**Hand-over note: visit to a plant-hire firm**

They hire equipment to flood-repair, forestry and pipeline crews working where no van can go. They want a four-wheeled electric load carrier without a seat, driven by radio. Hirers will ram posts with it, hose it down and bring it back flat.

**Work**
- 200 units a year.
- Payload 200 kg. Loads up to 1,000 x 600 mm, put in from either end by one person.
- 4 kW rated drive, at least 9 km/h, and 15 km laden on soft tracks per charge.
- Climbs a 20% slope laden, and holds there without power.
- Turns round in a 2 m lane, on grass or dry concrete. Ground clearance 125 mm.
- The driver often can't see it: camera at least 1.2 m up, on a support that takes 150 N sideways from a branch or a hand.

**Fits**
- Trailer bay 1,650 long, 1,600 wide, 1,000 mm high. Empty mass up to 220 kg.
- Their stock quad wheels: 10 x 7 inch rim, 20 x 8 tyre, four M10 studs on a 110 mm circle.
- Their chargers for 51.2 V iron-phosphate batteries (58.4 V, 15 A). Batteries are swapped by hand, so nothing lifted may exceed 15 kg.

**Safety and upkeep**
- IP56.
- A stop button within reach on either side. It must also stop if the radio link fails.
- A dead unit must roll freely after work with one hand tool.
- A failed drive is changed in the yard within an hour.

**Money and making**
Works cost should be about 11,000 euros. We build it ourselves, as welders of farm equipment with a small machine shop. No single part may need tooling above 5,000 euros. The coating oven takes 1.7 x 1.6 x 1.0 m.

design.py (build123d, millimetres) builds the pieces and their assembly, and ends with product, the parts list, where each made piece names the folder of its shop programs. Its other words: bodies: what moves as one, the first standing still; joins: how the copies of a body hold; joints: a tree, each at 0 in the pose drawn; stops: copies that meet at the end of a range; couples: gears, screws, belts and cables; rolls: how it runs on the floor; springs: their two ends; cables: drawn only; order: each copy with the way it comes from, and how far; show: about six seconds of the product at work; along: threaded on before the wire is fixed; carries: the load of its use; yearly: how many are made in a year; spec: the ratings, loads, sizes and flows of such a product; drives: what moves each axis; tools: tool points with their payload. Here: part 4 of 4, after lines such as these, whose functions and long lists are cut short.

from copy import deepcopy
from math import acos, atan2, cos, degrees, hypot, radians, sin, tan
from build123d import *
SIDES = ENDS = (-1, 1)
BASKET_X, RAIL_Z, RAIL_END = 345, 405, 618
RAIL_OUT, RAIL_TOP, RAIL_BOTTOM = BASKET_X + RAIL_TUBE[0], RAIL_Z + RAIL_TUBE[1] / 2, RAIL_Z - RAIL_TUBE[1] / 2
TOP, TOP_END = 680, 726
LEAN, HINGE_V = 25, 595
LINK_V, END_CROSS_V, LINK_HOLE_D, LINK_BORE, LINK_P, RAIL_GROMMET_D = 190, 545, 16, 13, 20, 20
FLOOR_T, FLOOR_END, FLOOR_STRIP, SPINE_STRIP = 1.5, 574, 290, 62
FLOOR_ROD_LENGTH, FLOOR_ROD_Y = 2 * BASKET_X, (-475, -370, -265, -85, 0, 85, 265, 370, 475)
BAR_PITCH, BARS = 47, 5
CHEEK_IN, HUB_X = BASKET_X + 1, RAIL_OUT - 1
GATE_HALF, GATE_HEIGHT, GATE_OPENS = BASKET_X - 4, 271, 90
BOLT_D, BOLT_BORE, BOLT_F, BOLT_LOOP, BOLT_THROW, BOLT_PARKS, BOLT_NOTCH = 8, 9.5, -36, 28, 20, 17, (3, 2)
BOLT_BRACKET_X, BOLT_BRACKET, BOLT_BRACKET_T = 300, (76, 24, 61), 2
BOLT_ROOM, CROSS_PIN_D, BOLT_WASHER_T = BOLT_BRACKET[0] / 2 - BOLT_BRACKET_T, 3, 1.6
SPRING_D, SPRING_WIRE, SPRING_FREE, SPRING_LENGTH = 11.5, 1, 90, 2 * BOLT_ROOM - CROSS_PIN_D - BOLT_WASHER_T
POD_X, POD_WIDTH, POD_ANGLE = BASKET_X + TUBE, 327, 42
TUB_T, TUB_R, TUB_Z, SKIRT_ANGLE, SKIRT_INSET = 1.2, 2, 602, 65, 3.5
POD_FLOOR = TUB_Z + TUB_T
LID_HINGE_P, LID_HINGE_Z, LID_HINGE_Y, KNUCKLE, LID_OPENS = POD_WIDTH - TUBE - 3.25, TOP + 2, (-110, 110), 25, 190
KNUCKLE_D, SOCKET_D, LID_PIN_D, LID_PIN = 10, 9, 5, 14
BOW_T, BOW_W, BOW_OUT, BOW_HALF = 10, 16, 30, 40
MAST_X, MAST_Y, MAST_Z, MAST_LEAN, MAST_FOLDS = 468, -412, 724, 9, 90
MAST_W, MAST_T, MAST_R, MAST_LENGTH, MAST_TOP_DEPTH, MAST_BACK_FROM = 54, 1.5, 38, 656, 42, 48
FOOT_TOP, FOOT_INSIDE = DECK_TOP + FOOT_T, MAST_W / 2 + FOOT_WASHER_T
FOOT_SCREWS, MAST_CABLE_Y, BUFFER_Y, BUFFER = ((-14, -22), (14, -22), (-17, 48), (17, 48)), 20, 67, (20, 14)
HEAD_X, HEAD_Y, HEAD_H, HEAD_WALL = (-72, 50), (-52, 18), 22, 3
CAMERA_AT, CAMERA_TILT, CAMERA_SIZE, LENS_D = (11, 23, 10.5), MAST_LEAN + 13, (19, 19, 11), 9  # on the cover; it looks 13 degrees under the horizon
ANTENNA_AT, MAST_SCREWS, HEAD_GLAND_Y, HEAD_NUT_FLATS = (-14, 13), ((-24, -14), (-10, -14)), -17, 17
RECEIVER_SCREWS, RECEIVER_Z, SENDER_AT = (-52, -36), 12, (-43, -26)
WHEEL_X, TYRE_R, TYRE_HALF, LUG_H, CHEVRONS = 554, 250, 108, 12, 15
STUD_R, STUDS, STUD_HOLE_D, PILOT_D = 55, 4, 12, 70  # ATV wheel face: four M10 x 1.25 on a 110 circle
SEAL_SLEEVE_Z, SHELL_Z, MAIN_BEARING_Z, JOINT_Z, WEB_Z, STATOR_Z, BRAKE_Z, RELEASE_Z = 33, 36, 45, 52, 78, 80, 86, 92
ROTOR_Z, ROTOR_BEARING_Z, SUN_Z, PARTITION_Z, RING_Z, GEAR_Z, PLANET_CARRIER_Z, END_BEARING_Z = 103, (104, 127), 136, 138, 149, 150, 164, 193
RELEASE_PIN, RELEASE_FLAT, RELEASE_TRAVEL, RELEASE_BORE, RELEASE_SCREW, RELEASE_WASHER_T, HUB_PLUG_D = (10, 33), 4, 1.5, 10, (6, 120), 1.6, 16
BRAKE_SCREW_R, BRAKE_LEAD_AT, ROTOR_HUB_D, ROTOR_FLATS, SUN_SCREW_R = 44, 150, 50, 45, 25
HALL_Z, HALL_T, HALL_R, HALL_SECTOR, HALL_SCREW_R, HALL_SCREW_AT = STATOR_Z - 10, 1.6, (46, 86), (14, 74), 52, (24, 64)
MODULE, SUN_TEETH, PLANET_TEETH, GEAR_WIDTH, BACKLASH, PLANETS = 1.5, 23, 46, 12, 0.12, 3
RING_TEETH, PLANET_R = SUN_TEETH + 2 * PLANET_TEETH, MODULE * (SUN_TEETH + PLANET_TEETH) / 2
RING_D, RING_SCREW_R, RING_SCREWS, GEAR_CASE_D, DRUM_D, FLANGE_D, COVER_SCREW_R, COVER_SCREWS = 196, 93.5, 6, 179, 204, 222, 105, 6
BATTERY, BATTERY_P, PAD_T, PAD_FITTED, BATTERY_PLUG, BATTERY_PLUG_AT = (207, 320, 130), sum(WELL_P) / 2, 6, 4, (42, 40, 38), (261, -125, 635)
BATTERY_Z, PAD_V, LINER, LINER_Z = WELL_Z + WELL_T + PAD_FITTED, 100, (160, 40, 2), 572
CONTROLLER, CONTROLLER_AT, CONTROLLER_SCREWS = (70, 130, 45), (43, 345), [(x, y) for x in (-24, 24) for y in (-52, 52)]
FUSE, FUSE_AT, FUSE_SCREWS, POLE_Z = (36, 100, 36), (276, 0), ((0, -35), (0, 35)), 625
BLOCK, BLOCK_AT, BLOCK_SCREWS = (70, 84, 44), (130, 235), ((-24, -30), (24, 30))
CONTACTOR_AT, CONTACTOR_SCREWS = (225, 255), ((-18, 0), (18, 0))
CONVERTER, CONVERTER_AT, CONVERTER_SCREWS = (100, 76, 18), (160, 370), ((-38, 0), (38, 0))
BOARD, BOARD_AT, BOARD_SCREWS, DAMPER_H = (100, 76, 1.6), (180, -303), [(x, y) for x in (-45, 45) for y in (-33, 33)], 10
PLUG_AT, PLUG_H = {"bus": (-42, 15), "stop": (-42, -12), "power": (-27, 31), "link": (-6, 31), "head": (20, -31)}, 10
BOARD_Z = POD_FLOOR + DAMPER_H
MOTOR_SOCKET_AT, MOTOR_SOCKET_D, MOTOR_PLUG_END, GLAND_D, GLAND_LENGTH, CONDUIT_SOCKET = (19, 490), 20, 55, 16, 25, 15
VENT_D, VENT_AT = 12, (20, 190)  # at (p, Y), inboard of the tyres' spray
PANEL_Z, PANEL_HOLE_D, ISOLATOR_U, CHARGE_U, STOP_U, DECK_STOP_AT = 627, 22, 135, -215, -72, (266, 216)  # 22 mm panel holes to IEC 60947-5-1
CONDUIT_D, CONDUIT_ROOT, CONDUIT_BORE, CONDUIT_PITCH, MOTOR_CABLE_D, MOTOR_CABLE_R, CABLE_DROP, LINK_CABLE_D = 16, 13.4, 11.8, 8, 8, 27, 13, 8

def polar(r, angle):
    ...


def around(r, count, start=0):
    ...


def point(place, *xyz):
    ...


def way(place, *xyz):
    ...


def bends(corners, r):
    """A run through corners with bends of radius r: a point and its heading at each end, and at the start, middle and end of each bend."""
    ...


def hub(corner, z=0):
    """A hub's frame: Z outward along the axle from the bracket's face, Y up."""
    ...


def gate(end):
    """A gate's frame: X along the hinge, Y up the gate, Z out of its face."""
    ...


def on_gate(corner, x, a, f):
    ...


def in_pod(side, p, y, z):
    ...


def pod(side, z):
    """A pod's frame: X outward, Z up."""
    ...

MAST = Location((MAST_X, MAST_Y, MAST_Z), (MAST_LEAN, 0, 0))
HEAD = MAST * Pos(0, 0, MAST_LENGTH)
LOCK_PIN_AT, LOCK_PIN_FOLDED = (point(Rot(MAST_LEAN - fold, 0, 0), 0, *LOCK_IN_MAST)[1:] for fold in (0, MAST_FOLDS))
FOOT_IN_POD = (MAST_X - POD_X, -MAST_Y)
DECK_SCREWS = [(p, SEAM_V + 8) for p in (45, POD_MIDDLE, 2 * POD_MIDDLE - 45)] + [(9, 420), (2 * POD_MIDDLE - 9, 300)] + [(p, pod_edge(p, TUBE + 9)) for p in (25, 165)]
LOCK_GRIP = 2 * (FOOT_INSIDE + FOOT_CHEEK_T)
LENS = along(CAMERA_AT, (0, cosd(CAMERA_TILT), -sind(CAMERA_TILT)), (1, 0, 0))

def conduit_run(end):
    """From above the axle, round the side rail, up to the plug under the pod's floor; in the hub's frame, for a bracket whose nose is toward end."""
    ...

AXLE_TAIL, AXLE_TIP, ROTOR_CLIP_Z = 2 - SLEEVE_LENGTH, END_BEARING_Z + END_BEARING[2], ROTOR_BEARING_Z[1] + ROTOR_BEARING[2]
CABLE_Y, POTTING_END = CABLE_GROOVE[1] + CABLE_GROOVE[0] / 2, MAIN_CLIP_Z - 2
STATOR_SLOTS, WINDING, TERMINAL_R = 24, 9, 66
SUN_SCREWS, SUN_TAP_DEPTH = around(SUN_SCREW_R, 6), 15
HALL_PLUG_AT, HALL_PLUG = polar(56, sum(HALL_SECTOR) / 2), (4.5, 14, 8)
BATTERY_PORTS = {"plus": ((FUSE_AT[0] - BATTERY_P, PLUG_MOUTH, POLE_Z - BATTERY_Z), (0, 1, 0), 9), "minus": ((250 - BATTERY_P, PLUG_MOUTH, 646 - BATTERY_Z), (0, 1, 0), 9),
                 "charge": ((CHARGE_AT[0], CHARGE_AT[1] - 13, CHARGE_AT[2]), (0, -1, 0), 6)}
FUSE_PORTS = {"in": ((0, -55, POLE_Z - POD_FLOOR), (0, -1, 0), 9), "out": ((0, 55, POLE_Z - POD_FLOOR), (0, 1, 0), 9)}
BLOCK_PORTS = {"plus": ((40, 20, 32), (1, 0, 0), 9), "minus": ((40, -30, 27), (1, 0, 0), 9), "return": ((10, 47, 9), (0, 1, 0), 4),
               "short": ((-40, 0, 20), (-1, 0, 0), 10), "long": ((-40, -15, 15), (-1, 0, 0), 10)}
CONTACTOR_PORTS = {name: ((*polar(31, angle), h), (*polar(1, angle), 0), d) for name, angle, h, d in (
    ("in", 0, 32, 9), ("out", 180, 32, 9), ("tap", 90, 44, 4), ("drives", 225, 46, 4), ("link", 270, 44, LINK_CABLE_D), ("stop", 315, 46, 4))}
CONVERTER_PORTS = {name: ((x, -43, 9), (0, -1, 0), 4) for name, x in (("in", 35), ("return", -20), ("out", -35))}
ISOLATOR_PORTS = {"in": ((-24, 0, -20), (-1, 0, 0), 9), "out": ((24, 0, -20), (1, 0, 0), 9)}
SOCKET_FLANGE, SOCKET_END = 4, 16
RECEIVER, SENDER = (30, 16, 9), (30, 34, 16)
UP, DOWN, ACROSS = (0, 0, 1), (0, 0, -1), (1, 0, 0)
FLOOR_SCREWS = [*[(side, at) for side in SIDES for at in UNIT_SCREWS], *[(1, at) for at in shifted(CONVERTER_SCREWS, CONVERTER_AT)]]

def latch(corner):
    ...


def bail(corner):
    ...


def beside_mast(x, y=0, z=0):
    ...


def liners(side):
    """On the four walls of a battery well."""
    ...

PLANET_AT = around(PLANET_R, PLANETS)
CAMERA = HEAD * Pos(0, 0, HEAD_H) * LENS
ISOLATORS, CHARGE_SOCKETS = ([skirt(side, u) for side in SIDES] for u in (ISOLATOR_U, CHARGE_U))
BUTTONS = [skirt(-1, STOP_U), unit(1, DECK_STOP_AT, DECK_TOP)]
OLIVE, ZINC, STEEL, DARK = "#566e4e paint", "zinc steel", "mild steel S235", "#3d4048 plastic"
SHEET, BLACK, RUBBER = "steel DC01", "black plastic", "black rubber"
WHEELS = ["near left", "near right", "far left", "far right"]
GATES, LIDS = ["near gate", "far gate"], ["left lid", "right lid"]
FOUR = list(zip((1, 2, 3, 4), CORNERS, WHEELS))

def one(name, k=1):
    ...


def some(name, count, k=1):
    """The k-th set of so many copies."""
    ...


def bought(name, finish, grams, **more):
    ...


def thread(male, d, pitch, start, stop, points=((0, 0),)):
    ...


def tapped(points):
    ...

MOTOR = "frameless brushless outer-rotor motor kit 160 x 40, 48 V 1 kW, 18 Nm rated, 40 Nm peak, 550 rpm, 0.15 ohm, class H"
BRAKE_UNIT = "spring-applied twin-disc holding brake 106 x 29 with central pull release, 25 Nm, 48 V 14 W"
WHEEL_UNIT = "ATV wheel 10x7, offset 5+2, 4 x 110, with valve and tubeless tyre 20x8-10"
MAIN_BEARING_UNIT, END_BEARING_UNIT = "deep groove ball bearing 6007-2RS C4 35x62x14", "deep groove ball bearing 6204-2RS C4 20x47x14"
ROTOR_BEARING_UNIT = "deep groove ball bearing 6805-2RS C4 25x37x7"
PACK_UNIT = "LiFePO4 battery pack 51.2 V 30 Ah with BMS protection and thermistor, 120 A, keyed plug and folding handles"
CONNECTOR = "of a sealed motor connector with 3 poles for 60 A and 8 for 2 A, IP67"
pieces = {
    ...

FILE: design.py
    "Main bearing inner": bought(MAIN_BEARING_UNIT, "steel", 55, material="bearing steel 100Cr6"),
    "Main bearing outer": bought(MAIN_BEARING_UNIT, "steel", 100, material="bearing steel 100Cr6"),
    "End bearing inner": bought(END_BEARING_UNIT, "steel", 38, material="bearing steel 100Cr6"),
    "End bearing outer": bought(END_BEARING_UNIT, "steel", 70, material="bearing steel 100Cr6"),
    "Rotor bearing inner": bought(ROTOR_BEARING_UNIT, "steel", 8, material="bearing steel 100Cr6"),
    "Rotor bearing outer": bought(ROTOR_BEARING_UNIT, "steel", 14, material="bearing steel 100Cr6"),
    **{name: bought(f"circlip {size}", "blackened steel", grams, material="spring steel", flexible=True) for name, size, grams in (
        ("Shell circlip", "DIN 472 62x2", 11), ("Carrier circlip", "DIN 471 35x1.5", 4), ("Rotor circlip", "DIN 471 25x1.2", 1.9), ("Planet circlip", "DIN 471 12x1", 0.5))},
    "Cross pin": bought("slotted spring pin ISO 8752 3x16", "blackened steel", 0.55, material="spring steel"),
    "Key": bought("parallel key DIN 6885 A 8x7x22", "steel", 9, material="steel C45"),
    "Stator": bought(MOTOR, "copper", 2800),
    "Magnet ring": bought(MOTOR, "steel", 1140),
    "Brake": bought(BRAKE_UNIT, ZINC, 1000, threads=thread(False, 5, 0.8, 0, 12, around(BRAKE_SCREW_R, 3))),
    "Brake disc": bought(BRAKE_UNIT, "#6b5b48 plastic", 120),
    "Brake yoke": bought(BRAKE_UNIT, ZINC, 60),
    "Hall spacer": bought("brass spacer 3.2x6x8", "brass", 1.4, material="brass C360"),
    "Rim": bought(WHEEL_UNIT, "black paint", 2300, material="steel"),
    "Tyre": bought(WHEEL_UNIT, "#2c2a2a rubber", 4500, material="rubber NR"),
    **{name: bought("corrugated conduit NW12", "light grey plastic", 15, material="PA6", flexible=True) for name in ("Conduit A", "Conduit B")},
    "Link conduit": bought("corrugated conduit NW12", BLACK, 7, material="PA6", flexible=True),
    "Motor socket": bought("panel socket M20x1.5 " + CONNECTOR, BLACK, 22, threads=thread(True, MOTOR_SOCKET_D, 1.5, 0, -8) + thread(True, MOTOR_SOCKET_D, 1.5, SOCKET_FLANGE, SOCKET_END)),
    "Motor plug": bought("keyed plug with conduit socket " + CONNECTOR, BLACK, 30, threads=thread(False, MOTOR_SOCKET_D, 1.5, SOCKET_FLANGE + 2, SOCKET_END)),
    "Socket nut": bought("lock nut M20x1.5", BLACK, 3, material="PA6", threads=thread(False, MOTOR_SOCKET_D, 1.5, 0, 5)),
    "Gland": bought("cable gland M16x1.5 with push-in conduit socket, IP68", BLACK, 8, material="PA6", threads=thread(True, 16, 1.5, 0, -8)),
    "Gland nut": bought("gland lock nut M16x1.5", BLACK, 2, material="PA6", threads=thread(False, 16, 1.5, 0, 5)),
    "Link grommet": bought(f"open grommet {LINK_HOLE_D}x{LINK_BORE}", RUBBER, 0.8, material="rubber EPDM"),
    "Vent": bought("pressure-equalising membrane vent M12x1.5 with sealing ring, 2 l/min at 7 kPa, IP68", BLACK, 2, material="PA6", threads=thread(True, VENT_D, 1.5, 0, -8)),
    "Vent nut": bought("lock nut M12x1.5", BLACK, 1, material="PA6", threads=thread(False, VENT_D, 1.5, 0, 5)),
    **{name: bought(kind, RUBBER, 4, material="rubber EPDM") for name, kind in (
        ("Rail grommet", f"conduit grommet {RAIL_GROMMET_D} for NW12"), ("Mast grommet", "sleeve grommet 12 for a 6 mm cable"), ("Bearer grommet", "open grommet 22x16"))},
    "Battery": bought(PACK_UNIT, "#23407a plastic", 12400),
    "Battery handle": bought(PACK_UNIT, BLACK, 50),
    "Motor controller": bought("brushless motor controller 48 V, 30 A rated, 60 A peak, with Hall input, isolated RS-485, safe torque off, and a brake output with its own supply and holding PWM",
                               "aluminium", 480, threads=tapped(CONTROLLER_SCREWS)),
    "Pack fuse": bought("covered fuse holder with fuse 58 V 125 A", BLACK, 110, threads=tapped(FUSE_SCREWS)),
    "Fuse block": bought("fuse block 58 V with two 60 A branch fuses, minus bar and current sensor", BLACK, 260, threads=tapped(BLOCK_SCREWS)),
    "Contactor": bought("sealed contactor 200 A with precharge resistor, fused tap, auxiliary NO contact 2 A and plug strip, coil 12 V 4 W", BLACK, 330, threads=tapped(CONTACTOR_SCREWS)),
    "Converter": bought("isolated DC converter 48 V to 12 V 3 A with plug strip", "aluminium", 220, threads=tapped(CONVERTER_SCREWS)),
    "Hall plug": bought("JST PH header and keyed plug, 6 ways, 2 A", "white plastic", 0.8),
    "Bus plug": bought("JST XH header and keyed plug, 3 ways, 3 A", "white plastic", 0.8),
    "Short plug": bought("JST XH header and keyed plug, 4 ways, 3 A", "white plastic", 1),
    "Stop plug": bought("JST XH header and keyed plug, 5 ways, 3 A", "white plastic", 1.3),
    "Long plug": bought("JST XH header and keyed plug, 6 ways, 3 A", "white plastic", 1.5),
    "Head plug": bought("JST XH header and keyed plug, 7 ways, 3 A", "white plastic", 1.8),
    "Board damper": bought("rubber bobbin mount 8x10, tapped M3", RUBBER, 2, threads=thread(False, 3, 0.5, 0, 4.5) + thread(False, 3, 0.5, DAMPER_H, DAMPER_H - 4.5)),
    "Stop button": bought("latching emergency stop switch 22 mm, two NC contacts 3 A, IP66", "red plastic", 45, threads=thread(True, PANEL_HOLE_D, 1, 0, -12)),
    "Isolator": bought("battery isolator switch 60 V 200 A, IP66", "red plastic", 120, threads=thread(True, PANEL_HOLE_D, 1, -TUB_T, 8)),
    "Charge socket": bought("capped charge socket 60 V 15 A, IP67", BLACK, 30, threads=thread(True, PANEL_HOLE_D, 1, 0, -12)),
    "Panel nut": bought("panel nut M22x1", BLACK, 3, threads=thread(False, PANEL_HOLE_D, 1, 0, 4)),
}

bodies, joints, stops, couples, springs, joins, order = {"frame": ["Side rail-1"]}, [], [], [], [], [], []


def join(how, first, *others):
    joins.extend([first, other, how] for other in others)


def put(names, heading=None, travel=60, **more):
    return {"put": [names] if isinstance(names, str) else list(names), **({"from": list(heading), "travel": travel} if heading else {}), **more}


def group(name, steps, heading=None, travel=60, **more):
    return [{"group": name, "steps": steps}, put("@" + name, heading, travel, **more)]


def joint(name, on, members, at, axis, kind="hinge", **more):
    bodies[name] = members
    joints.append({"name": name, "type": kind, "on": on, "moves": name, "at": list(at), "axis": list(axis), **more})


def back(heading):
    return tuple(-c for c in heading)


def times(heading, length):
    return [c * length for c in heading]


# The chassis is one MIG-welded frame, powder coated after welding.
order += [put("Side rail-1"), put(some("Cross member", 4), ACROSS), put("Side rail-2", ACROSS), put(["Middle spine-1", *some("End spine", 2)], DOWN),
          put([*some("Middle stringer", 2), *some("End stringer", 4)], DOWN), put(some("Floor rod", len(FLOOR_ROD_Y)), UP), put("Floor plate-1", UP)]
for rail in some("Side rail", 2):
    join("weld", rail, *some("Cross member", 4), *some("Floor rod", len(FLOOR_ROD_Y)))
for k, spine in enumerate(("End spine-1", "Middle spine-1", "End spine-2"), 1):
    join("weld", spine, one("Cross member", k), one("Cross member", k + 1), *some("Floor rod", 3, k))
for k, pair in enumerate((some("End stringer", 2), some("Middle stringer", 2), some("End stringer", 2, 2)), 1):
    for stringer in pair:
        join("weld", stringer, one("Cross member", k), one("Cross member", k + 1), *some("Floor rod", 3, k))
# Open sheet is stitch welded; the seams of the pods and the tubes' ends are welded shut
join("weld", "Floor plate-1", *some("Cross member", 4), *some("Floor rod", len(FLOOR_ROD_Y)))
for k, (side, end), _ in FOUR:
    s, inward, (outer, inner) = (k - 1) % 2 + 1, (-side, 0, 0), some("Bracket cheek", 2, k)
    order += [put(one("Hinge sleeve", k), back(inward), 70), *group(f"bracket {k}", [
        put(outer), put(one("Axle sleeve", k), inward), put(some("Crush tube", 2, k), inward), put(one("Bracket band", k), inward, 70), put(inner, inward), put(one("Draw tab", k), (0, end, 0))], DOWN),
        put(one("Corner post", k), UP), put(one("Gate stop", k), way(gate(end), *DOWN), 20)]
    join("weld", outer, one("Axle sleeve", k), *some("Crush tube", 2, k), one("Bracket band", k), one("Side rail", s))
    join("weld", inner, one("Axle sleeve", k), one("Bracket band", k), one("Side rail", s))
    join("weld", one("Bracket band", k), one("Draw tab", k), one("Side rail", s))
    join("weld", one("Side rail", s), one("Hinge sleeve", k), one("Corner post", k), one("Bulkhead", k))
    join("weld", one("Corner post", k), one("Gate stop", k), one("Top rail", s), *[one(f"Side rod {c}", s) for c in "ABCDE"])
    join("weld", one("Pod diagonal", k), one("Top rail", s), one("Pod rail", s), one("Ledge", s))
    join("weld", one("Pod rail", s), one("Handle", k))
    join("weld", one("Bulkhead", k), one("Battery well", s))
for s, (side, tray) in enumerate(zip(SIDES, ("Left tub-1", "Right tub-1")), 1):
    outward, rods, both = (side, 0, 0), [one(f"Side rod {c}", s) for c in "ABCDE"], lambda name: [one(name, s), one(name, s + 2)]
    bosses = [*some("Deck boss", len(DECK_SCREWS), s), *some("Deck boss", len(DECK_SCREWS), s + 2)]
    bows = [one("Switch bow", n) for n in range(s, 4, 2)]  # two on the left pod, one on the right
    order += [put(some("Side upright", 3, s), UP), put(one("Top rail", s), UP), put(rods, outward), put(both("Pod diagonal"), UP), put(one("Pod rail", s), outward),
              *group("mast bearer", [put("Mast bearer-1"), put(some("Foot boss", 4), UP, 20)], UP) * (side > 0),
              put(one("Ledge", s), UP), put(bosses, UP, 20), put(both("Handle"), UP), put(some("Lid hinge pin", 2, s), UP),
              *group(f"tub {s}", [put(tray), put(one("Pod wall", s), back(outward)), put(some("Strap post", 2, s), UP), put(one("Battery well", s), DOWN)], path=[[0, 0, -10], times(outward, 400)]), put(both("Bulkhead"), outward, 300), put(bows, outward)]
    for upright in some("Side upright", 3, s):
        join("weld", upright, one("Side rail", s), one("Top rail", s), *rods)
    join("weld", one("Ledge", s), one("Top rail", s), one("Pod rail", s), *bosses)
    join("weld", one("Pod rail", s), *some("Lid hinge pin", 2, s), *bows)
    join("weld", one("Pod wall", s), tray, one("Top rail", s))
    join("weld", tray, one("Pod rail", s), *both("Pod diagonal"), *both("Bulkhead"), one("Battery well", s), *some("Strap post", 2, s))
join("weld", "Mast bearer-1", "Top rail-2", "Pod diagonal-2", *some("Foot boss", 4))

# Gates. The hinge screws go in with thread locker, which is no join
for e, (end, name) in enumerate(zip(ENDS, GATES), 1):
    low, top, rods, two = one("Gate low rail", e), one("Gate top rail", e), some("Gate rod", BARS, e), lambda piece: some(piece, 2, e)
    up, face, gussets = way(gate(end), 0, 1, 0), way(gate(end), *UP), some("Toe gusset", 4, e)
    order += group(name, [put(low), put(two("Gate toe"), face), put(gussets, back(up)), put(two("Gate upright"), face), put(top, up), put(rods, ACROSS, 700),
                          *[put([post, plug], (side, 0, 0)) for side, post, plug in zip(SIDES, two("Gate post"), two("Gate plug"))], put(two("Bolt bracket"), back(face))], face, 150)
    for member in (*two("Gate post"), *two("Gate upright")):
        join("weld", member, low, top, *rods)
    join("weld", low, *two("Gate plug"), *two("Gate toe"), *gussets)
    for upright, toe, pair in zip(two("Gate upright"), two("Gate toe"), (gussets[:2], gussets[2:])):
        join("weld", toe, upright, *pair)
    join("weld", top, *two("Bolt bracket"))
    bolts = [f"{WHEELS[k]} bolt" for k in (2 * e - 2, 2 * e - 1)]
    joint(name, "frame", [low, top, *rods, *gussets, *[c for piece in ("Gate post", "Gate upright", "Gate toe", "Gate plug", "Hinge screw", "Hinge shim", "Bolt bracket", "Bolt spring") for c in two(piece)]],
          (0, end * HINGE_V, RAIL_Z), (-end, 0, 0), range=[0, GATE_OPENS], after={bolt: BOLT_THROW for bolt in bolts}, holds_by=[one("Gate bolt", 2 * e), "Top rail-2"])
    stops += [{"joint": name, "at": 0, "between": [one("Gate post", 2 * e), one("Gate stop", 2 * e)]},
              {"joint": name, "at": GATE_OPENS, "between": [one("Gate toe", 2 * e), one("Cross member", 3 * e - 2)]}]
# A drawn bolt parks when its loop is turned 4 degrees, and leaves both hands free; that turn has no joint
for k, corner, wheel in FOUR:
    name, on, inward, (seat, stop) = f"{wheel} bolt", GATES[corner[1] > 0], (-corner[0], 0, 0), some("Cross pin", 2, k)
    up = way(gate(corner[1]), 0, 1, 0)
    joint(name, on, [one("Gate bolt", k), one("Bolt washer", k), seat, stop], on_gate(corner, BOLT_BRACKET_X, GATE_HEIGHT, BOLT_F), inward, "slide", range=[0, BOLT_THROW])
    stops += [{"joint": name, "at": at, "between": [pin, one("Bolt bracket", k)]} for at, pin in ((0, seat), (BOLT_THROW, stop))]
    springs.append({"copy": one("Bolt spring", k), "from": [on, on_gate(corner, BOLT_BRACKET_X - BOLT_ROOM, GATE_HEIGHT, BOLT_F)],
                    "to": [name, on_gate(corner, BOLT_BRACKET_X - BOLT_ROOM + SPRING_LENGTH, GATE_HEIGHT, BOLT_F)]})
    join("press", one("Gate bolt", k), seat, stop)
    order += [put(one("Hinge shim", k), way(gate(corner[1]), *UP), 50), put(one("Hinge screw", k), back(inward), 90), put(one("Bolt spring", k), up, 30), put(one("Bolt washer", k), up, 30), put(one("Gate bolt", k), inward, 110), put([seat, stop], up, 20)]

# Electrics in the pods. The leads go in before the packs, and are tied down to adhesive mounts
from_under = {side: [[0, 0, -20], [side * 400, 0, 0]] for side in SIDES}
for s, (side, tray) in enumerate(zip(SIDES, ("Left tub-1", "Right tub-1")), 1):
    panel, both = way(ISOLATORS[s - 1], *UP), lambda name: [one(name, s), one(name, s + 2)]
    for k in (s, s + 2):
        order += group(f"motor socket {k}", [put(one("Motor socket", k)), put(one("Socket seal", k), UP, 15)], path=from_under[side])
    order += [put(both("Socket nut"), path=[[0, 0, 12], [side * 25, 0, 0], [0, 0, 100]]),
              *group(f"gland {s}", [put(one("Gland", s)), put(one("Gland seal", s), UP, 15)], path=from_under[side]), put(one("Gland nut", s), path=[[0, 0, 12], [side * 25, -40, 0], [0, 0, 100]]),
              put(one("Vent", s), path=from_under[side]), put(one("Vent nut", s), path=[[0, 0, 12], [side * 25, 40, 0], [0, 0, 100]]),
              put(one("Link grommet", s), path=[[side * (POD_X + LINK_P - BASKET_X - 1), 0, 0], [0, 0, -50]]), put(one("Rail grommet", s), UP, 20), put(one("Link conduit", s), in_place="threaded"),
              put(one("Pack fuse", s), path=[[0, side * 70, 0], [-side * 20, 0, 0], [0, 0, 100]]),
              *group(f"isolator {s}", [put(one("Isolator", s)), put(one("Isolator seal", s), panel, 40)], path=[times(panel, -33), [-side * 40, 0, 0], [0, 0, 100]]), put(one("Panel nut", s + 4), panel, 40),
              *group(f"charge socket {s}", [put(one("Charge socket", s)), put(one("Panel seal", s), back(panel), 35)], panel), put(one("Panel nut", s), back(panel), 30),
              *[*group("left stop", [put("Stop button-1"), put("Panel seal-3", back(panel), 45)], panel), put("Panel nut-3", back(panel), 35)] * (side < 0),
              *[put(one("Motor controller", k), path=[[side * 15, 66 * (k == 2), 0], [0, 0, 100]]) for k in (s, s + 2)],
              put(one("Fuse block", s), path=[[0, side * 20, 0], [0, 0, 100]]), put([one("Contactor", s), *["Converter-1"] * (side > 0)], UP, 100),
              put([one("Floor screw", n) for n, (at, _) in enumerate(FLOOR_SCREWS, 1) if at == side], path=from_under[side])]
    join("snap", one("Side rail", s), one("Link grommet", s), one("Rail grommet", s))
    join("press", one("Gland", s), one("Link conduit", s))  # the socket's claws snap into the conduit's grooves
board_plugs = ["Bus plug-1", "Short plug-1", "Stop plug-1", "Long plug-1", "Head plug-1"]
order += [put(some("Board damper", 4), UP, 100), put(some("Damper screw", 4), DOWN, 20),
          *group("control board", [put("Control board-1"), put(board_plugs, UP, 20)], UP, 100), put(some("Damper screw", 4, 2), UP, 20)]
join("solder", "Control board-1", *board_plugs)  # the headers are soldered, and the plugs pull out of them
for s, side in enumerate(SIDES, 1):
    (*under, over), lining, both = some("Battery pad", 3, s), some("Well liner", 4, s), lambda name: [one(name, s), one(name, s + 2)]
    join("glue", one("Battery well", s), *under, *lining[:2])
    for bulkhead, liner in zip(both("Bulkhead"), lining[2:]):
        join("glue", bulkhead, liner)
    join("glue", one("Battery strap", s), over)
    join("glue", one("Ledge", s), *both("Gasket"), one("Lid seal", s))
    order += [put(under, UP, 180), *[put(liner, path=[times(way(place, *UP), 20), [0, 0, 140]]) for liner, place in zip(lining, liners(side))],
              put([one("Battery", s), *both("Battery handle")], UP, 180), *group(f"strap {s}", [put(one("Battery strap", s)), put(over, DOWN, 10)], path=[[0, 0, 8], [side * 10, 0, 0], [0, 0, 60]]),
              put(some("Strap screw", 2, s), UP, 30), put([*both("Gasket"), one("Lid seal", s)], UP, 50)]

# Hub drives. The core is built first: the cable is laid in the axle once the main bearing is on, potted, and joined to the stator while its terminals lie open.
# The cover, with the gears greased and shut in it, then goes over the core. A hub is tested on the bench with its conduit and plug on the cable
# The axle and draw bolts, and the brake, Hall, sun, ring, cover and set screws, go in with thread locker, and the release screw has a locking patch, which are no joins
for k, corner, wheel in FOUR:
    out, inward, centre = (corner[0], 0, 0), (-corner[0], 0, 0), point(hub(corner), 0, 0, WHEEL_X - HUB_X)
    a, many = lambda name: one(name, k), lambda name, count: some(name, count, k)
    rings = lambda name, n: [one(f"{name} bearing inner", n), one(f"{name} bearing outer", n)]
    planets = range(PLANETS * (k - 1) + 1, PLANETS * k + 1)
    joint(f"{wheel} wheel", "frame", [*map(a, ("Tyre", "Rim", "Hub shell", "Hub cover", "Hub plug", "Ring gear", "Partition", "O-ring", "Shaft seal", "Gear seal", "Shell circlip", "Main bearing outer", "End bearing outer")),
                                      *many("Cover screw", COVER_SCREWS), *many("Ring screw", RING_SCREWS), *many("Wheel stud", STUDS), *many("Wheel nut", STUDS)], centre, ACROSS)
    joint(f"{wheel} rotor", "frame", [*map(a, ("Rotor cup", "Magnet ring", "Sun gear", "Sun flange", "Brake disc")), *many("Rotor bearing outer", 2), *many("Sun screw", len(SUN_SCREWS))], point(hub(corner), 0, 0, SUN_Z), ACROSS)
    for n, at in zip(planets, PLANET_AT):
        joint(f"planet {n}", "frame", [one("Planet gear", n), one("Planet bearing outer", n)], point(hub(corner), *at, GEAR_Z + GEAR_WIDTH / 2), ACROSS)
        couples.append({"follows": f"planet {n}", "drive": f"{wheel} wheel", "ratio": RING_TEETH / PLANET_TEETH, "between": [one("Planet gear", n), a("Ring gear")]})
        join("press", one("Planet pin", n), a("Planet carrier"))
        join("press", one("Planet gear", n), one("Planet bearing outer", n))
        join("snap", one("Planet pin", n), one("Planet circlip", n))
    couples.append({"follows": f"{wheel} rotor", "drive": f"planet {planets[0]}", "ratio": -PLANET_TEETH / SUN_TEETH, "between": [a("Sun gear"), one("Planet gear", planets[0])]})
    # The hub's plug comes out first, to let the key in
    joint(f"{wheel} release screw", "frame", [a("Release screw")], point(hub(corner), 0, 0, AXLE_TIP), inward, range=[0, 360 * RELEASE_TRAVEL], holds_by=[a("Release screw"), a("Release pin")])
    joint(f"{wheel} release", "frame", [a("Release pin"), a("Brake yoke")], point(hub(corner), 0, 0, RELEASE_Z), out, "slide", range=[0, RELEASE_TRAVEL])
    couples.append({"follows": f"{wheel} release", "drive": f"{wheel} release screw", "ratio": 1 / 360, "between": [a("Release pin"), a("Release screw")]})
    stops += [{"joint": f"{wheel} release", "at": at, "between": [a("Brake yoke"), a("Brake")]} for at in (0, RELEASE_TRAVEL)]
    join("weld", a("Torque plate"), a("Draw lug"), a("Conduit fork"))
    join("weld", a("Sun flange"), a("Sun gear"))
    join("glue", a("Axle"), a("Seal sleeve"), a("Potting"))
    join("press", a("Hub cover"), *many("Wheel stud", STUDS))  # with sealant under their heads
    join("press", a("Partition"), a("Gear seal"))
    join("snap", a("Axle"), a("Carrier circlip"), *many("Rotor circlip", 2))
    join("press", a("Hub shell"), a("Shaft seal"), a("Main bearing outer"))
    join("snap", a("Hub shell"), a("Shell circlip"))
    join("press", a("Hub cover"), a("End bearing outer"))
    join("press", a("Rotor cup"), *many("Rotor bearing outer", 2))
    join("glue", a("Stator carrier"), a("Stator"))
    join("solder", a("Hall board"), a("Hall plug"))  # the header is soldered, and the plug pulls out of it
    join("glue", a("Rotor cup"), a("Magnet ring"))
    conduit_copy = one("Conduit A" if corner[0] == corner[1] else "Conduit B", (k + 1) // 2)
    join("press", a("Motor plug"), conduit_copy)  # the socket's claws snap into the conduit's grooves
    order += [
        *group(f"torque plate {k}", [put(a("Torque plate")), put(a("Draw lug"), out, 30), put(a("Conduit fork"), UP, 20)], out), put(many("Plate bolt", 2), out, 110), put(many("Plate nut", 2), inward, 45),
        *group(f"hub {k}", [
            put(a("Axle")), put(a("Seal sleeve"), out, 200),
            *group(f"shell {k}", [put(a("Hub shell")), put(rings("Main", k), out, 40), put(a("Shell circlip"), out, 30), put(a("Shaft seal"), inward, 20), put(a("O-ring"), out, 20)], out, 200),
            put(a("Potting"), in_place="poured"), put(a("Carrier circlip"), out, 160), put(a("Key"), path=[[0, 0, -5], times(out, 160)]), put(a("Release pin"), (0, 1, 0), 40),
            *group(f"stator {k}", [put(a("Stator carrier")), put(a("Stator"), out), put([a("Brake"), a("Brake disc"), a("Brake yoke")], out), put(many("Brake screw", 3), inward, 30),
                                   put(many("Hall spacer", 2), inward, 20), *group(f"Hall board {k}", [put(a("Hall board")), put(a("Hall plug"), inward, 10)], inward), put(many("Hall screw", 2), inward, 30)], out, 170),
            put(a("Set screw"), way(hub(corner), -1, 0, 0), 20),
            *group(f"rotor {k}", [put(a("Rotor cup")), put(a("Magnet ring"), inward), put(rings("Rotor", 2 * k - 1), inward, 20), put(rings("Rotor", 2 * k), out, 20)], out, 140),
            put(one("Rotor circlip", 2 * k - 1), out, 80), *group(f"sun {k}", [put(a("Sun flange")), put(a("Sun gear"), out, 15)], out, 80), put(many("Sun screw", len(SUN_SCREWS)), out, 30),
            put(one("Rotor circlip", 2 * k), out, 50), put(a("Release washer"), out, 10), put(a("Release screw"), out, 130),
            *group(f"cover {k}", [
                put(a("Hub cover")), put(rings("End", k), inward, 160), put(many("Wheel stud", STUDS), inward, 160),
                *group(f"planets {k}", [put(a("Planet carrier")), put(many("Planet pin", PLANETS), inward, 20),
                                        *[step for n in planets for step in group(f"planet {n}", [put(one("Planet gear", n)), put(rings("Planet", n), inward, 20)], inward, 25)],
                                        put(many("Planet circlip", PLANETS), inward, 15)], inward, 150),
                put(a("Ring gear"), inward, 120), *group(f"partition {k}", [put(a("Partition")), put(a("Gear seal"), inward, 15)], inward, 110), put(many("Ring screw", RING_SCREWS), inward, 130)], out, 170),
            put(many("Cover screw", COVER_SCREWS), inward, 30), put(a("Hub plug"), out, 20)], out, 100),
        put(a("Axle washer"), inward, 20), put(a("Axle bolt"), inward, 80), put(a("Draw bolt"), (0, corner[1], 0), 170),
        put(a("Motor plug"), DOWN, 20), put(conduit_copy, in_place="threaded"), put([a("Rim"), a("Tyre")], out, 220), put(many("Wheel nut", STUDS), out, 30)]

# Lids. A latch is sold with a flat gasket, which shuts its keyhole
for s, (side, name) in enumerate(zip(SIDES, LIDS), 1):
    both = lambda piece, count=1: [*some(piece, count, s), *some(piece, count, s + 2)]
    latches = [f"{WHEELS[k]} latch" for k in (s - 1, s + 1)]
    joint(name, "frame", [one("Lid", s), *some("Lid rib", 2, s), *some("Lid hinge socket", 2, s), *both("Latch plate"), *both("Clinch nut", 2), *both("Latch screw", 2)],
          in_pod(side, LID_HINGE_P, 0, LID_HINGE_Z), (0, side, 0), range=[0, LID_OPENS], after={catch: 90 for catch in latches}, holds_by=[one("Latch cam", s), one("Ledge", s)])
    stops.append({"joint": name, "at": LID_OPENS, "between": [one("Lid", s), one("Pod rail", s)]})
    join("weld", one("Lid", s), *some("Lid rib", 2, s), *some("Lid hinge socket", 2, s))
    join("press", one("Lid", s), *both("Clinch nut", 2))
    order += group(name, [put(one("Lid", s)), put(some("Lid rib", 2, s), DOWN, 20), put(some("Lid hinge socket", 2, s), UP, 20), put(both("Clinch nut", 2), DOWN, 10)], path=[[0, side * (LID_PIN + 1), 0], [0, 0, 60]])
for k, corner, wheel in FOUR:
    at, axis, parts, right = point(latch(corner), 0, 0, 0), (0, 0, -corner[0] * corner[1]), [one("Latch plate", k), one("Latch cam", k)], corner[0] > 0
    joint(f"{wheel} latch", LIDS[right], parts[1:], at, axis, range=[0, 90], holds_by=parts)
    order += [put(parts, UP, 30, turn={"at": at, "axis": axis, "angle": 90}), put(some("Latch screw", 2, k), UP, 20)]
    joint(f"{wheel} pack handle", "frame", [one("Battery handle", k)], point(bail(corner), 0, 0, 0), (corner[1], 0, 0), range=[0, 90], holds_by="hand",
          after={**{f"{name} latch": 90 for name in WHEELS[right::2]}, LIDS[right]: LID_OPENS})
    stops += [{"joint": f"{wheel} pack handle", "at": at, "between": [one("Battery handle", k), one("Battery", 1 + right)]} for at in (0, 90)]

# Decks and mast
mast_up, mast_rear = way(MAST, *UP), way(MAST, 0, 1, 0)
join("weld", "Mast foot-1", *some("Foot cheek", 2))
join("weld", "Mast-1", "Mast back-1", "Mast sleeve-1")
join("weld", "Mast back-1", "Mast sleeve-1")
join("glue", "Mast foot-1", "Mast buffer-1", "Mast deck-1")  # the foot is bedded on sealant
join("glue", "Lens ring-1", "Lens glass-1")
join("snap", "Mast deck-1", "Mast grommet-1")
join("snap", "Mast bearer-1", "Bearer grommet-1")
order += [
    put("Bearer grommet-1", UP, 20), put(["Deck A-1", "Deck B-1"], UP),
    *group("stop deck", [put("Stop deck-1"), *group("right stop", [put("Stop button-2"), put("Panel seal-4", DOWN, 45)], UP), put("Panel nut-4", DOWN, 40)], UP),
    *group("mast deck", [put("Mast foot-1"), put(some("Foot cheek", 2), UP), put("Mast deck-1", DOWN), put("Mast grommet-1", UP), put("Mast buffer-1", UP)], UP),
    put(some("Deck screw", 4 * len(DECK_SCREWS)), UP, 20), put(some("Foot screw", 4), UP, 110),
    *group("mast", [
        put("Mast-1"), put("Mast back-1", ACROSS), put("Mast sleeve-1", ACROSS, 70),
        *group("head", [
            put("Head-1"), put("Head gland nut-1", mast_up), put("Head gland-1", back(mast_up), 20), put(["Receiver-1", "Video sender-1"], path=[times(mast_rear, 20), times(mast_up, 80)]), put(some("Radio screw", 3), back(mast_rear), 15),
            *[step for s, side in enumerate(SIDES, 1) for step in (put(one("Antenna", s), (side, 0, 0), 20), put(one("Antenna nut", s), (-side, 0, 0), 12))],
            put("Head gasket-1", mast_up, 20),
            *group("head cover", [put("Head cover-1"), put("Camera-1", path=[times(mast_rear, -12), times(mast_up, -30)]), put(["Lens ring-1", "Lens glass-1"], way(CAMERA, *UP), 15)], mast_up, 30),
            put(some("Head cover screw", 4), mast_up, 20)], mast_up),
        put(some("Head screw", 2), ACROSS, 20)], mast_up, 120),
    put(some("Friction washer", 2), back(mast_rear), 70), put("Mast knob-1", back(ACROSS), 90), put("Mast nut-1", ACROSS, 30), put("Lock pin-1", back(ACROSS), 80)]
# The pin holds the mast raised, and through the cheeks' second hole folded. The knob turns to clamp its rattle out, but has no joint
joint("mast lock", "frame", ["Lock pin-1"], point(beside_mast(-LOCK_GRIP / 2, *LOCK_PIN_AT), 0, 0, 0), back(ACROSS), "slide", range=[0, 75], comes_out=True)
joint("mast", "frame", [*map(one, ("Mast", "Mast back", "Mast sleeve", "Head", "Head gland", "Head gland nut", "Head gasket", "Head cover", "Camera", "Lens ring", "Lens glass", "Receiver", "Video sender")),
                        *some("Head cover screw", 4), *some("Head screw", 2), *some("Radio screw", 3), *some("Antenna", 2), *some("Antenna nut", 2)],
      (MAST_X, MAST_Y, MAST_Z), back(ACROSS), range=[0, MAST_FOLDS], after={"mast lock": 75}, holds_by=["Lock pin-1", "Mast-1"])
stops += [{"joint": "mast", "at": 0, "between": ["Mast-1", "Mast foot-1"]}, {"joint": "mast", "at": MAST_FOLDS, "between": ["Mast back-1", "Mast buffer-1"]}]


def cable(d, colour, corners, body="frame", place=Pos(0, 0, 0)):
    return {"d": d, "finish": f"{colour} rubber", "through": [[body, point(place, *at), way(place, *heading)] for at, heading in bends(corners, 3.35 * d)]}


def wired(side, *corners):
    """Corners (p, u, z) in a pod."""
    return [point(pod(side, 0), *corner) for corner in corners]


def port(at, ports, name, z=POD_FLOOR, out=0):
    """A socket's mouth, or the point so far out from it."""
    mouth, facing, _ = ports[name]
    return tuple(Vector(*at, z) + Vector(mouth) + Vector(facing) * out)


# Supply rails, and what they feed
#   Each pod feeds its own two wheels, and no power cable leaves it but theirs.
#   51.2 V, 125 A: the pack, through its fuse and the isolator, to the contactor (25 mm2). Its minus pole goes to the fuse block's bar.
#   51.2 V switched, 2 x 60 A: the contactor to the fuse block, and from there a twin 6 mm2 lead to each motor controller (30 A rated, 60 A peak).
#   Each motor cable: three 2.5 mm2 FEP phases (25 A rated, 56 A peak), five cores for the Hall board, one for its thermistor, and two for the brake (48 V 0.3 A to lift, half the volts to hold).
#     At rated torque a hub loses 94 W in copper, 25 W in iron and 4 W in the brake. Axle and drum shed 1.4 W/K: the winding rises 90 K, and its class allows 180 C.
#   51.2 V safe, 2 A: the contactor's fused tap, through its auxiliary contact, to both controllers. It alone feeds the brakes and the gate drivers, so coasting motors can't keep them alive.
#   12 V, 3 A: the converter, from the right contactor's fused tap, with its return to the fuse block; it feeds the control board, both contactors' coils and the mast head.
#   Stop chain: 12 V, right stop button, link cable, left stop button, relay on the control board, both contactors' coils. Open, it cuts the drives and the brakes close at any speed.
#     The relay holds only while the receiver's failsafe contact is shut and the processor keeps retriggering a monostable.
#   RS-485: the control board to the right controllers, and through the link cable and the left contactor's plug strip to the left ones. The link cable carries 12 V at most.
#   Mast cable: 12 V, the receiver's serial pair and its failsafe contact; the receiver's plug strip passes 12 V on to the camera and the video transmitter.
#   Charging: 58.4 V, 15 A, from each pod's charge socket to its pack's management board.
cables = []
INNER_WAY, OUTER_WAY, HIGH_WAY, LINK_Z = 10, 268, 661, RAIL_Z - (LINK_BORE - LINK_CABLE_D) / 2
LINK_DROP = [(LINK_P, HIGH_WAY), (LINK_P, TUB_Z - GLAND_LENGTH), (LINK_P + (CONDUIT_BORE - LINK_CABLE_D) / 2, LINK_Z)]  # below the gland it leans on the conduit's outer side
PLUG_TOP, PLUGS = BOARD_Z + BOARD[2] + PLUG_H, {name: (BOARD_AT[0] + x, BOARD_AT[1] + y) for name, (x, y) in PLUG_AT.items()}
SOCKET_U, SIGNAL_Z, POWER_Z = CONTROLLER_AT[1] - 70, POD_FLOOR + 35, POD_FLOOR + 20
INNER_PORT, OUTER_PORT, TERMINAL_Z = CONTROLLER_AT[0] - 24, CONTROLLER_AT[0] + 24, STATOR_Z - 14

pack = lambda name, out=0: port((BATTERY_P, 0), BATTERY_PORTS, name, BATTERY_Z, out)
fuse = lambda name, out=0: port(FUSE_AT, FUSE_PORTS, name, out=out)
block = lambda name, out=0: port(BLOCK_AT, BLOCK_PORTS, name, out=out)
contactor = lambda name, out=0: port(CONTACTOR_AT, CONTACTOR_PORTS, name, out=out)
converter = lambda name, out=0: port(CONVERTER_AT, CONVERTER_PORTS, name, out=out)
to_plug = lambda name, z: [(*PLUGS[name], z), (*PLUGS[name], PLUG_TOP)]
for k, corner, _ in FOUR:
    side, end = corner
    u, brake_lead = side * end, polar(BRAKE_SCREW_R, BRAKE_LEAD_AT)
    cables += [
        cable(MOTOR_CABLE_D, "black", [(0, CABLE_Y, POTTING_END), (0, CABLE_Y, CABLE_DROP), *conduit_run(u)[1:]], place=hub(corner)),
        cable(MOTOR_CABLE_D, "black", wired(side, *[(MOTOR_SOCKET_AT[0], u * MOTOR_SOCKET_AT[1], z) for z in (TUB_Z + 8, SIGNAL_Z)], *[(CONTROLLER_AT[0], u * v, SIGNAL_Z) for v in (440, CONTROLLER_AT[1] + 70)])),
        *[cable(3, "orange", [(x, CABLE_Y, POTTING_END), (x, CABLE_Y, WEB_Z - 7), (x, 42, WEB_Z - 7), (x, 56, TERMINAL_Z), (x, TERMINAL_R, TERMINAL_Z)], place=hub(corner)) for x in (-3.2, 0, 3.2)],
        cable(2.5, "grey", [(9, 71, TERMINAL_Z - 3), (18, 71, TERMINAL_Z - 3), (26, 62, HALL_Z - 20), (*HALL_PLUG_AT, HALL_Z - 20), (*HALL_PLUG_AT, HALL_Z - HALL_T - HALL_PLUG[2])], place=hub(corner)),
        cable(3, "blue", [(-9, 71, TERMINAL_Z - 2), (*brake_lead, TERMINAL_Z - 5), (*brake_lead, BRAKE_Z)], place=hub(corner))]
for side, switch, socket in zip(SIDES, ISOLATORS, CHARGE_SOCKETS):
    isolator = lambda name, out=0: point(switch, *port((0, 0), ISOLATOR_PORTS, name, 0, out))
    (p, _, high), low = pack("minus"), block("minus")[2]
    cables += [
        cable(9, "red", wired(side, pack("plus"), fuse("in"))),
        cable(9, "red", [*wired(side, fuse("out"), fuse("out", 12)), isolator("in", 12), isolator("in")]),
        cable(9, "red", [isolator("out"), isolator("out", CONTACTOR_AT[1] - ISOLATOR_U - 24), *wired(side, contactor("in"))]),
        cable(9, "red", wired(side, contactor("out"), block("plus"))),
        cable(9, "black", wired(side, pack("minus"), (p, -60, high), (p + 14, -20, high), (p + 14, 20, high), (p, 60, high), (p, 120, low), (p, block("minus")[1], low), block("minus"))),
        cable(10, "orange", wired(side, block("short"), (CONTROLLER_AT[0], *block("short")[1:]), (CONTROLLER_AT[0], SOCKET_U, POWER_Z))),
        cable(10, "orange", wired(side, block("long"), (INNER_WAY, *block("long")[1:]), (INNER_WAY, -205, block("long")[2]), (CONTROLLER_AT[0], -250, POWER_Z), (CONTROLLER_AT[0], -SOCKET_U, POWER_Z))),
        cable(4, "grey", wired(side, contactor("drives"), contactor("drives", 15), (165, 225, 655), (OUTER_PORT, 225, 655), (OUTER_PORT, 255, SIGNAL_Z), (OUTER_PORT, SOCKET_U, SIGNAL_Z))),
        cable(4, "grey", wired(side, *[(at, u, SIGNAL_Z) for at, u in ((INNER_PORT, -SOCKET_U), (INNER_PORT, -255), (INNER_WAY, -210), (INNER_WAY, 210), (INNER_PORT, 255), (INNER_PORT, SOCKET_U))])),
        cable(6, "black", [point(socket, 0, 0, -26), point(socket, 0, 0, -55), *wired(side, pack("charge", 57), pack("charge"))])]
cables += [
    cable(4, "grey", wired(1, *to_plug("bus", 648)[::-1], (110, -250, 644), (OUTER_PORT, -250, SIGNAL_Z), (OUTER_PORT, -SOCKET_U, SIGNAL_Z))),
    cable(4, "red", wired(1, contactor("tap"), contactor("tap", 17), converter("in", 17), converter("in"))),
    cable(4, "black", wired(1, converter("return"), block("return"))),
    cable(4, "blue", wired(1, converter("out"), converter("out", 24), (95, 292, HIGH_WAY), (87, 205, HIGH_WAY), (INNER_WAY, 170, 656), (INNER_WAY, -230, 656), *to_plug("power", 656))),
    cable(4, "yellow", [point(BUTTONS[1], 0, 0, -34), *wired(1, (*DECK_STOP_AT, 615), (200, 178, 615), (60, 178, 650), (INNER_WAY, 178, 650), (INNER_WAY, -250, 650), (40, -300, HIGH_WAY), *to_plug("stop", 655))]),
    cable(4, "yellow", [point(BUTTONS[0], 0, 0, -34), point(BUTTONS[0], 0, 0, -50), *wired(-1, (OUTER_WAY, -40, 657), (OUTER_WAY, 190, 657), contactor("stop", 20), contactor("stop"))]),
    cable(LINK_CABLE_D, "grey", [*wired(1, *to_plug("link", HIGH_WAY)[::-1], *[(p, -LINK_V, z) for p, z in LINK_DROP]),
                                 *wired(-1, *[(p, LINK_V, z) for p, z in LINK_DROP[::-1]], (CONTACTOR_AT[0], 175, 650), contactor("link"))])]
RISER = (FOOT_IN_POD[0], MAST_Y + MAST_CABLE_Y)
RECEIVER_END = (sum(RECEIVER_SCREWS) / 2 + RECEIVER[0] / 2, HEAD_Y[0] + HEAD_WALL + RECEIVER[2] / 2, RECEIVER_Z)
mast_cable = cable(6, "black", wired(1, (*PLUGS["head"], PLUG_TOP), (*PLUGS["head"], 650), (*RISER, 650), (*RISER, FOOT_TOP + 4)))
mast_cable["through"] += cable(6, "black", [(0, 14, 50), (0, 14, 80), (0, -17, MAST_LENGTH - 80), (0, -17, MAST_LENGTH + RECEIVER_Z), (*RECEIVER_END[:2], MAST_LENGTH + RECEIVER_Z)], "mast", MAST)["through"]
cables += [mast_cable, *[cable(d, "black", corners, "mast", HEAD) for d, corners in (
    (2, [(-34, -40, 17), (-34, -24, 17), (CAMERA_AT[0], -22, 17), *[point(Pos(0, 0, HEAD_H) * LENS, 0, 0, -HEAD_WALL - CAMERA_SIZE[2] - out) for out in (14, 0)]]),
    (3, [(-44, -40, 13), (-44, -12, 13), (-44, -12, -20), (-44, -27, -20)]),
    (1.5, [(-54, -40, 13), (-54, *ANTENNA_AT), (HEAD_X[0] + 9, *ANTENNA_AT)]),
    (1.5, [(-38, -27, -30), (-38, 4, -30), (-38, 4, 8), (25, 4, 8), (30, *ANTENNA_AT), (HEAD_X[1] - 9, *ANTENNA_AT)]))]]

product = {
    "name": "Four-wheeled cargo ground robot",
    "yearly": 200,
    "pieces": pieces,
    "bodies": bodies,
    "joins": joins,
    "joints": joints,
    "stops": stops,
    "couples": couples,
    "springs": springs,
    # 18 and 40 Nm through 5 : 1, less 5% in the gears
    "drives": [{"joint": f"{wheel} wheel", "by": [one("Stator", k), one("Magnet ring", k)], "rated": 85, "peak": 190, "speed": 660, "brake": True} for k, _, wheel in FOUR],
    # It also steers, by driving its two sides at different speeds
    "rolls": {"along": [0, 1, 0], "wheels": [[f"{wheel} wheel", one("Tyre", k)] for k, _, wheel in FOUR]},
    "tools": [{"on": "Floor plate-1", "at": [0, 0, RAIL_TOP + FLOOR_T], "payload_kg": 200}],
    "carries": [{"on": ["Floor plate-1"], "newtons": 1960}],
    "cables": cables,
    "order": order,
    "show": [
        {"move": {"roll": -700}, "seconds": 1.5},
        {"move": {"near left bolt": BOLT_THROW, "near right bolt": BOLT_THROW, "near left latch": 90, "far left latch": 90, "mast lock": 75}, "seconds": 0.4},
        {"move": {"near gate": GATE_OPENS, "left lid": 100, "mast": 60}, "seconds": 1},
        {"move": {"near gate": 0, "left lid": 0, "mast": 0}, "seconds": 1},
        {"move": {"near left bolt": 0, "near right bolt": 0, "near left latch": 0, "far left latch": 0, "mast lock": 0}, "seconds": 0.4},
        {"move": {"roll": 900}, "seconds": 2}],
    "spec": {"grams": 170000, "size": [2 * TOP_END, 2 * (POD_X + POD_WIDTH + BOW_OUT), None], "volts": 51.2, "watts": 4000, "ip": 56,
             "loads": [{"joint": "near left wheel", "newton_metres": 190}]},
}
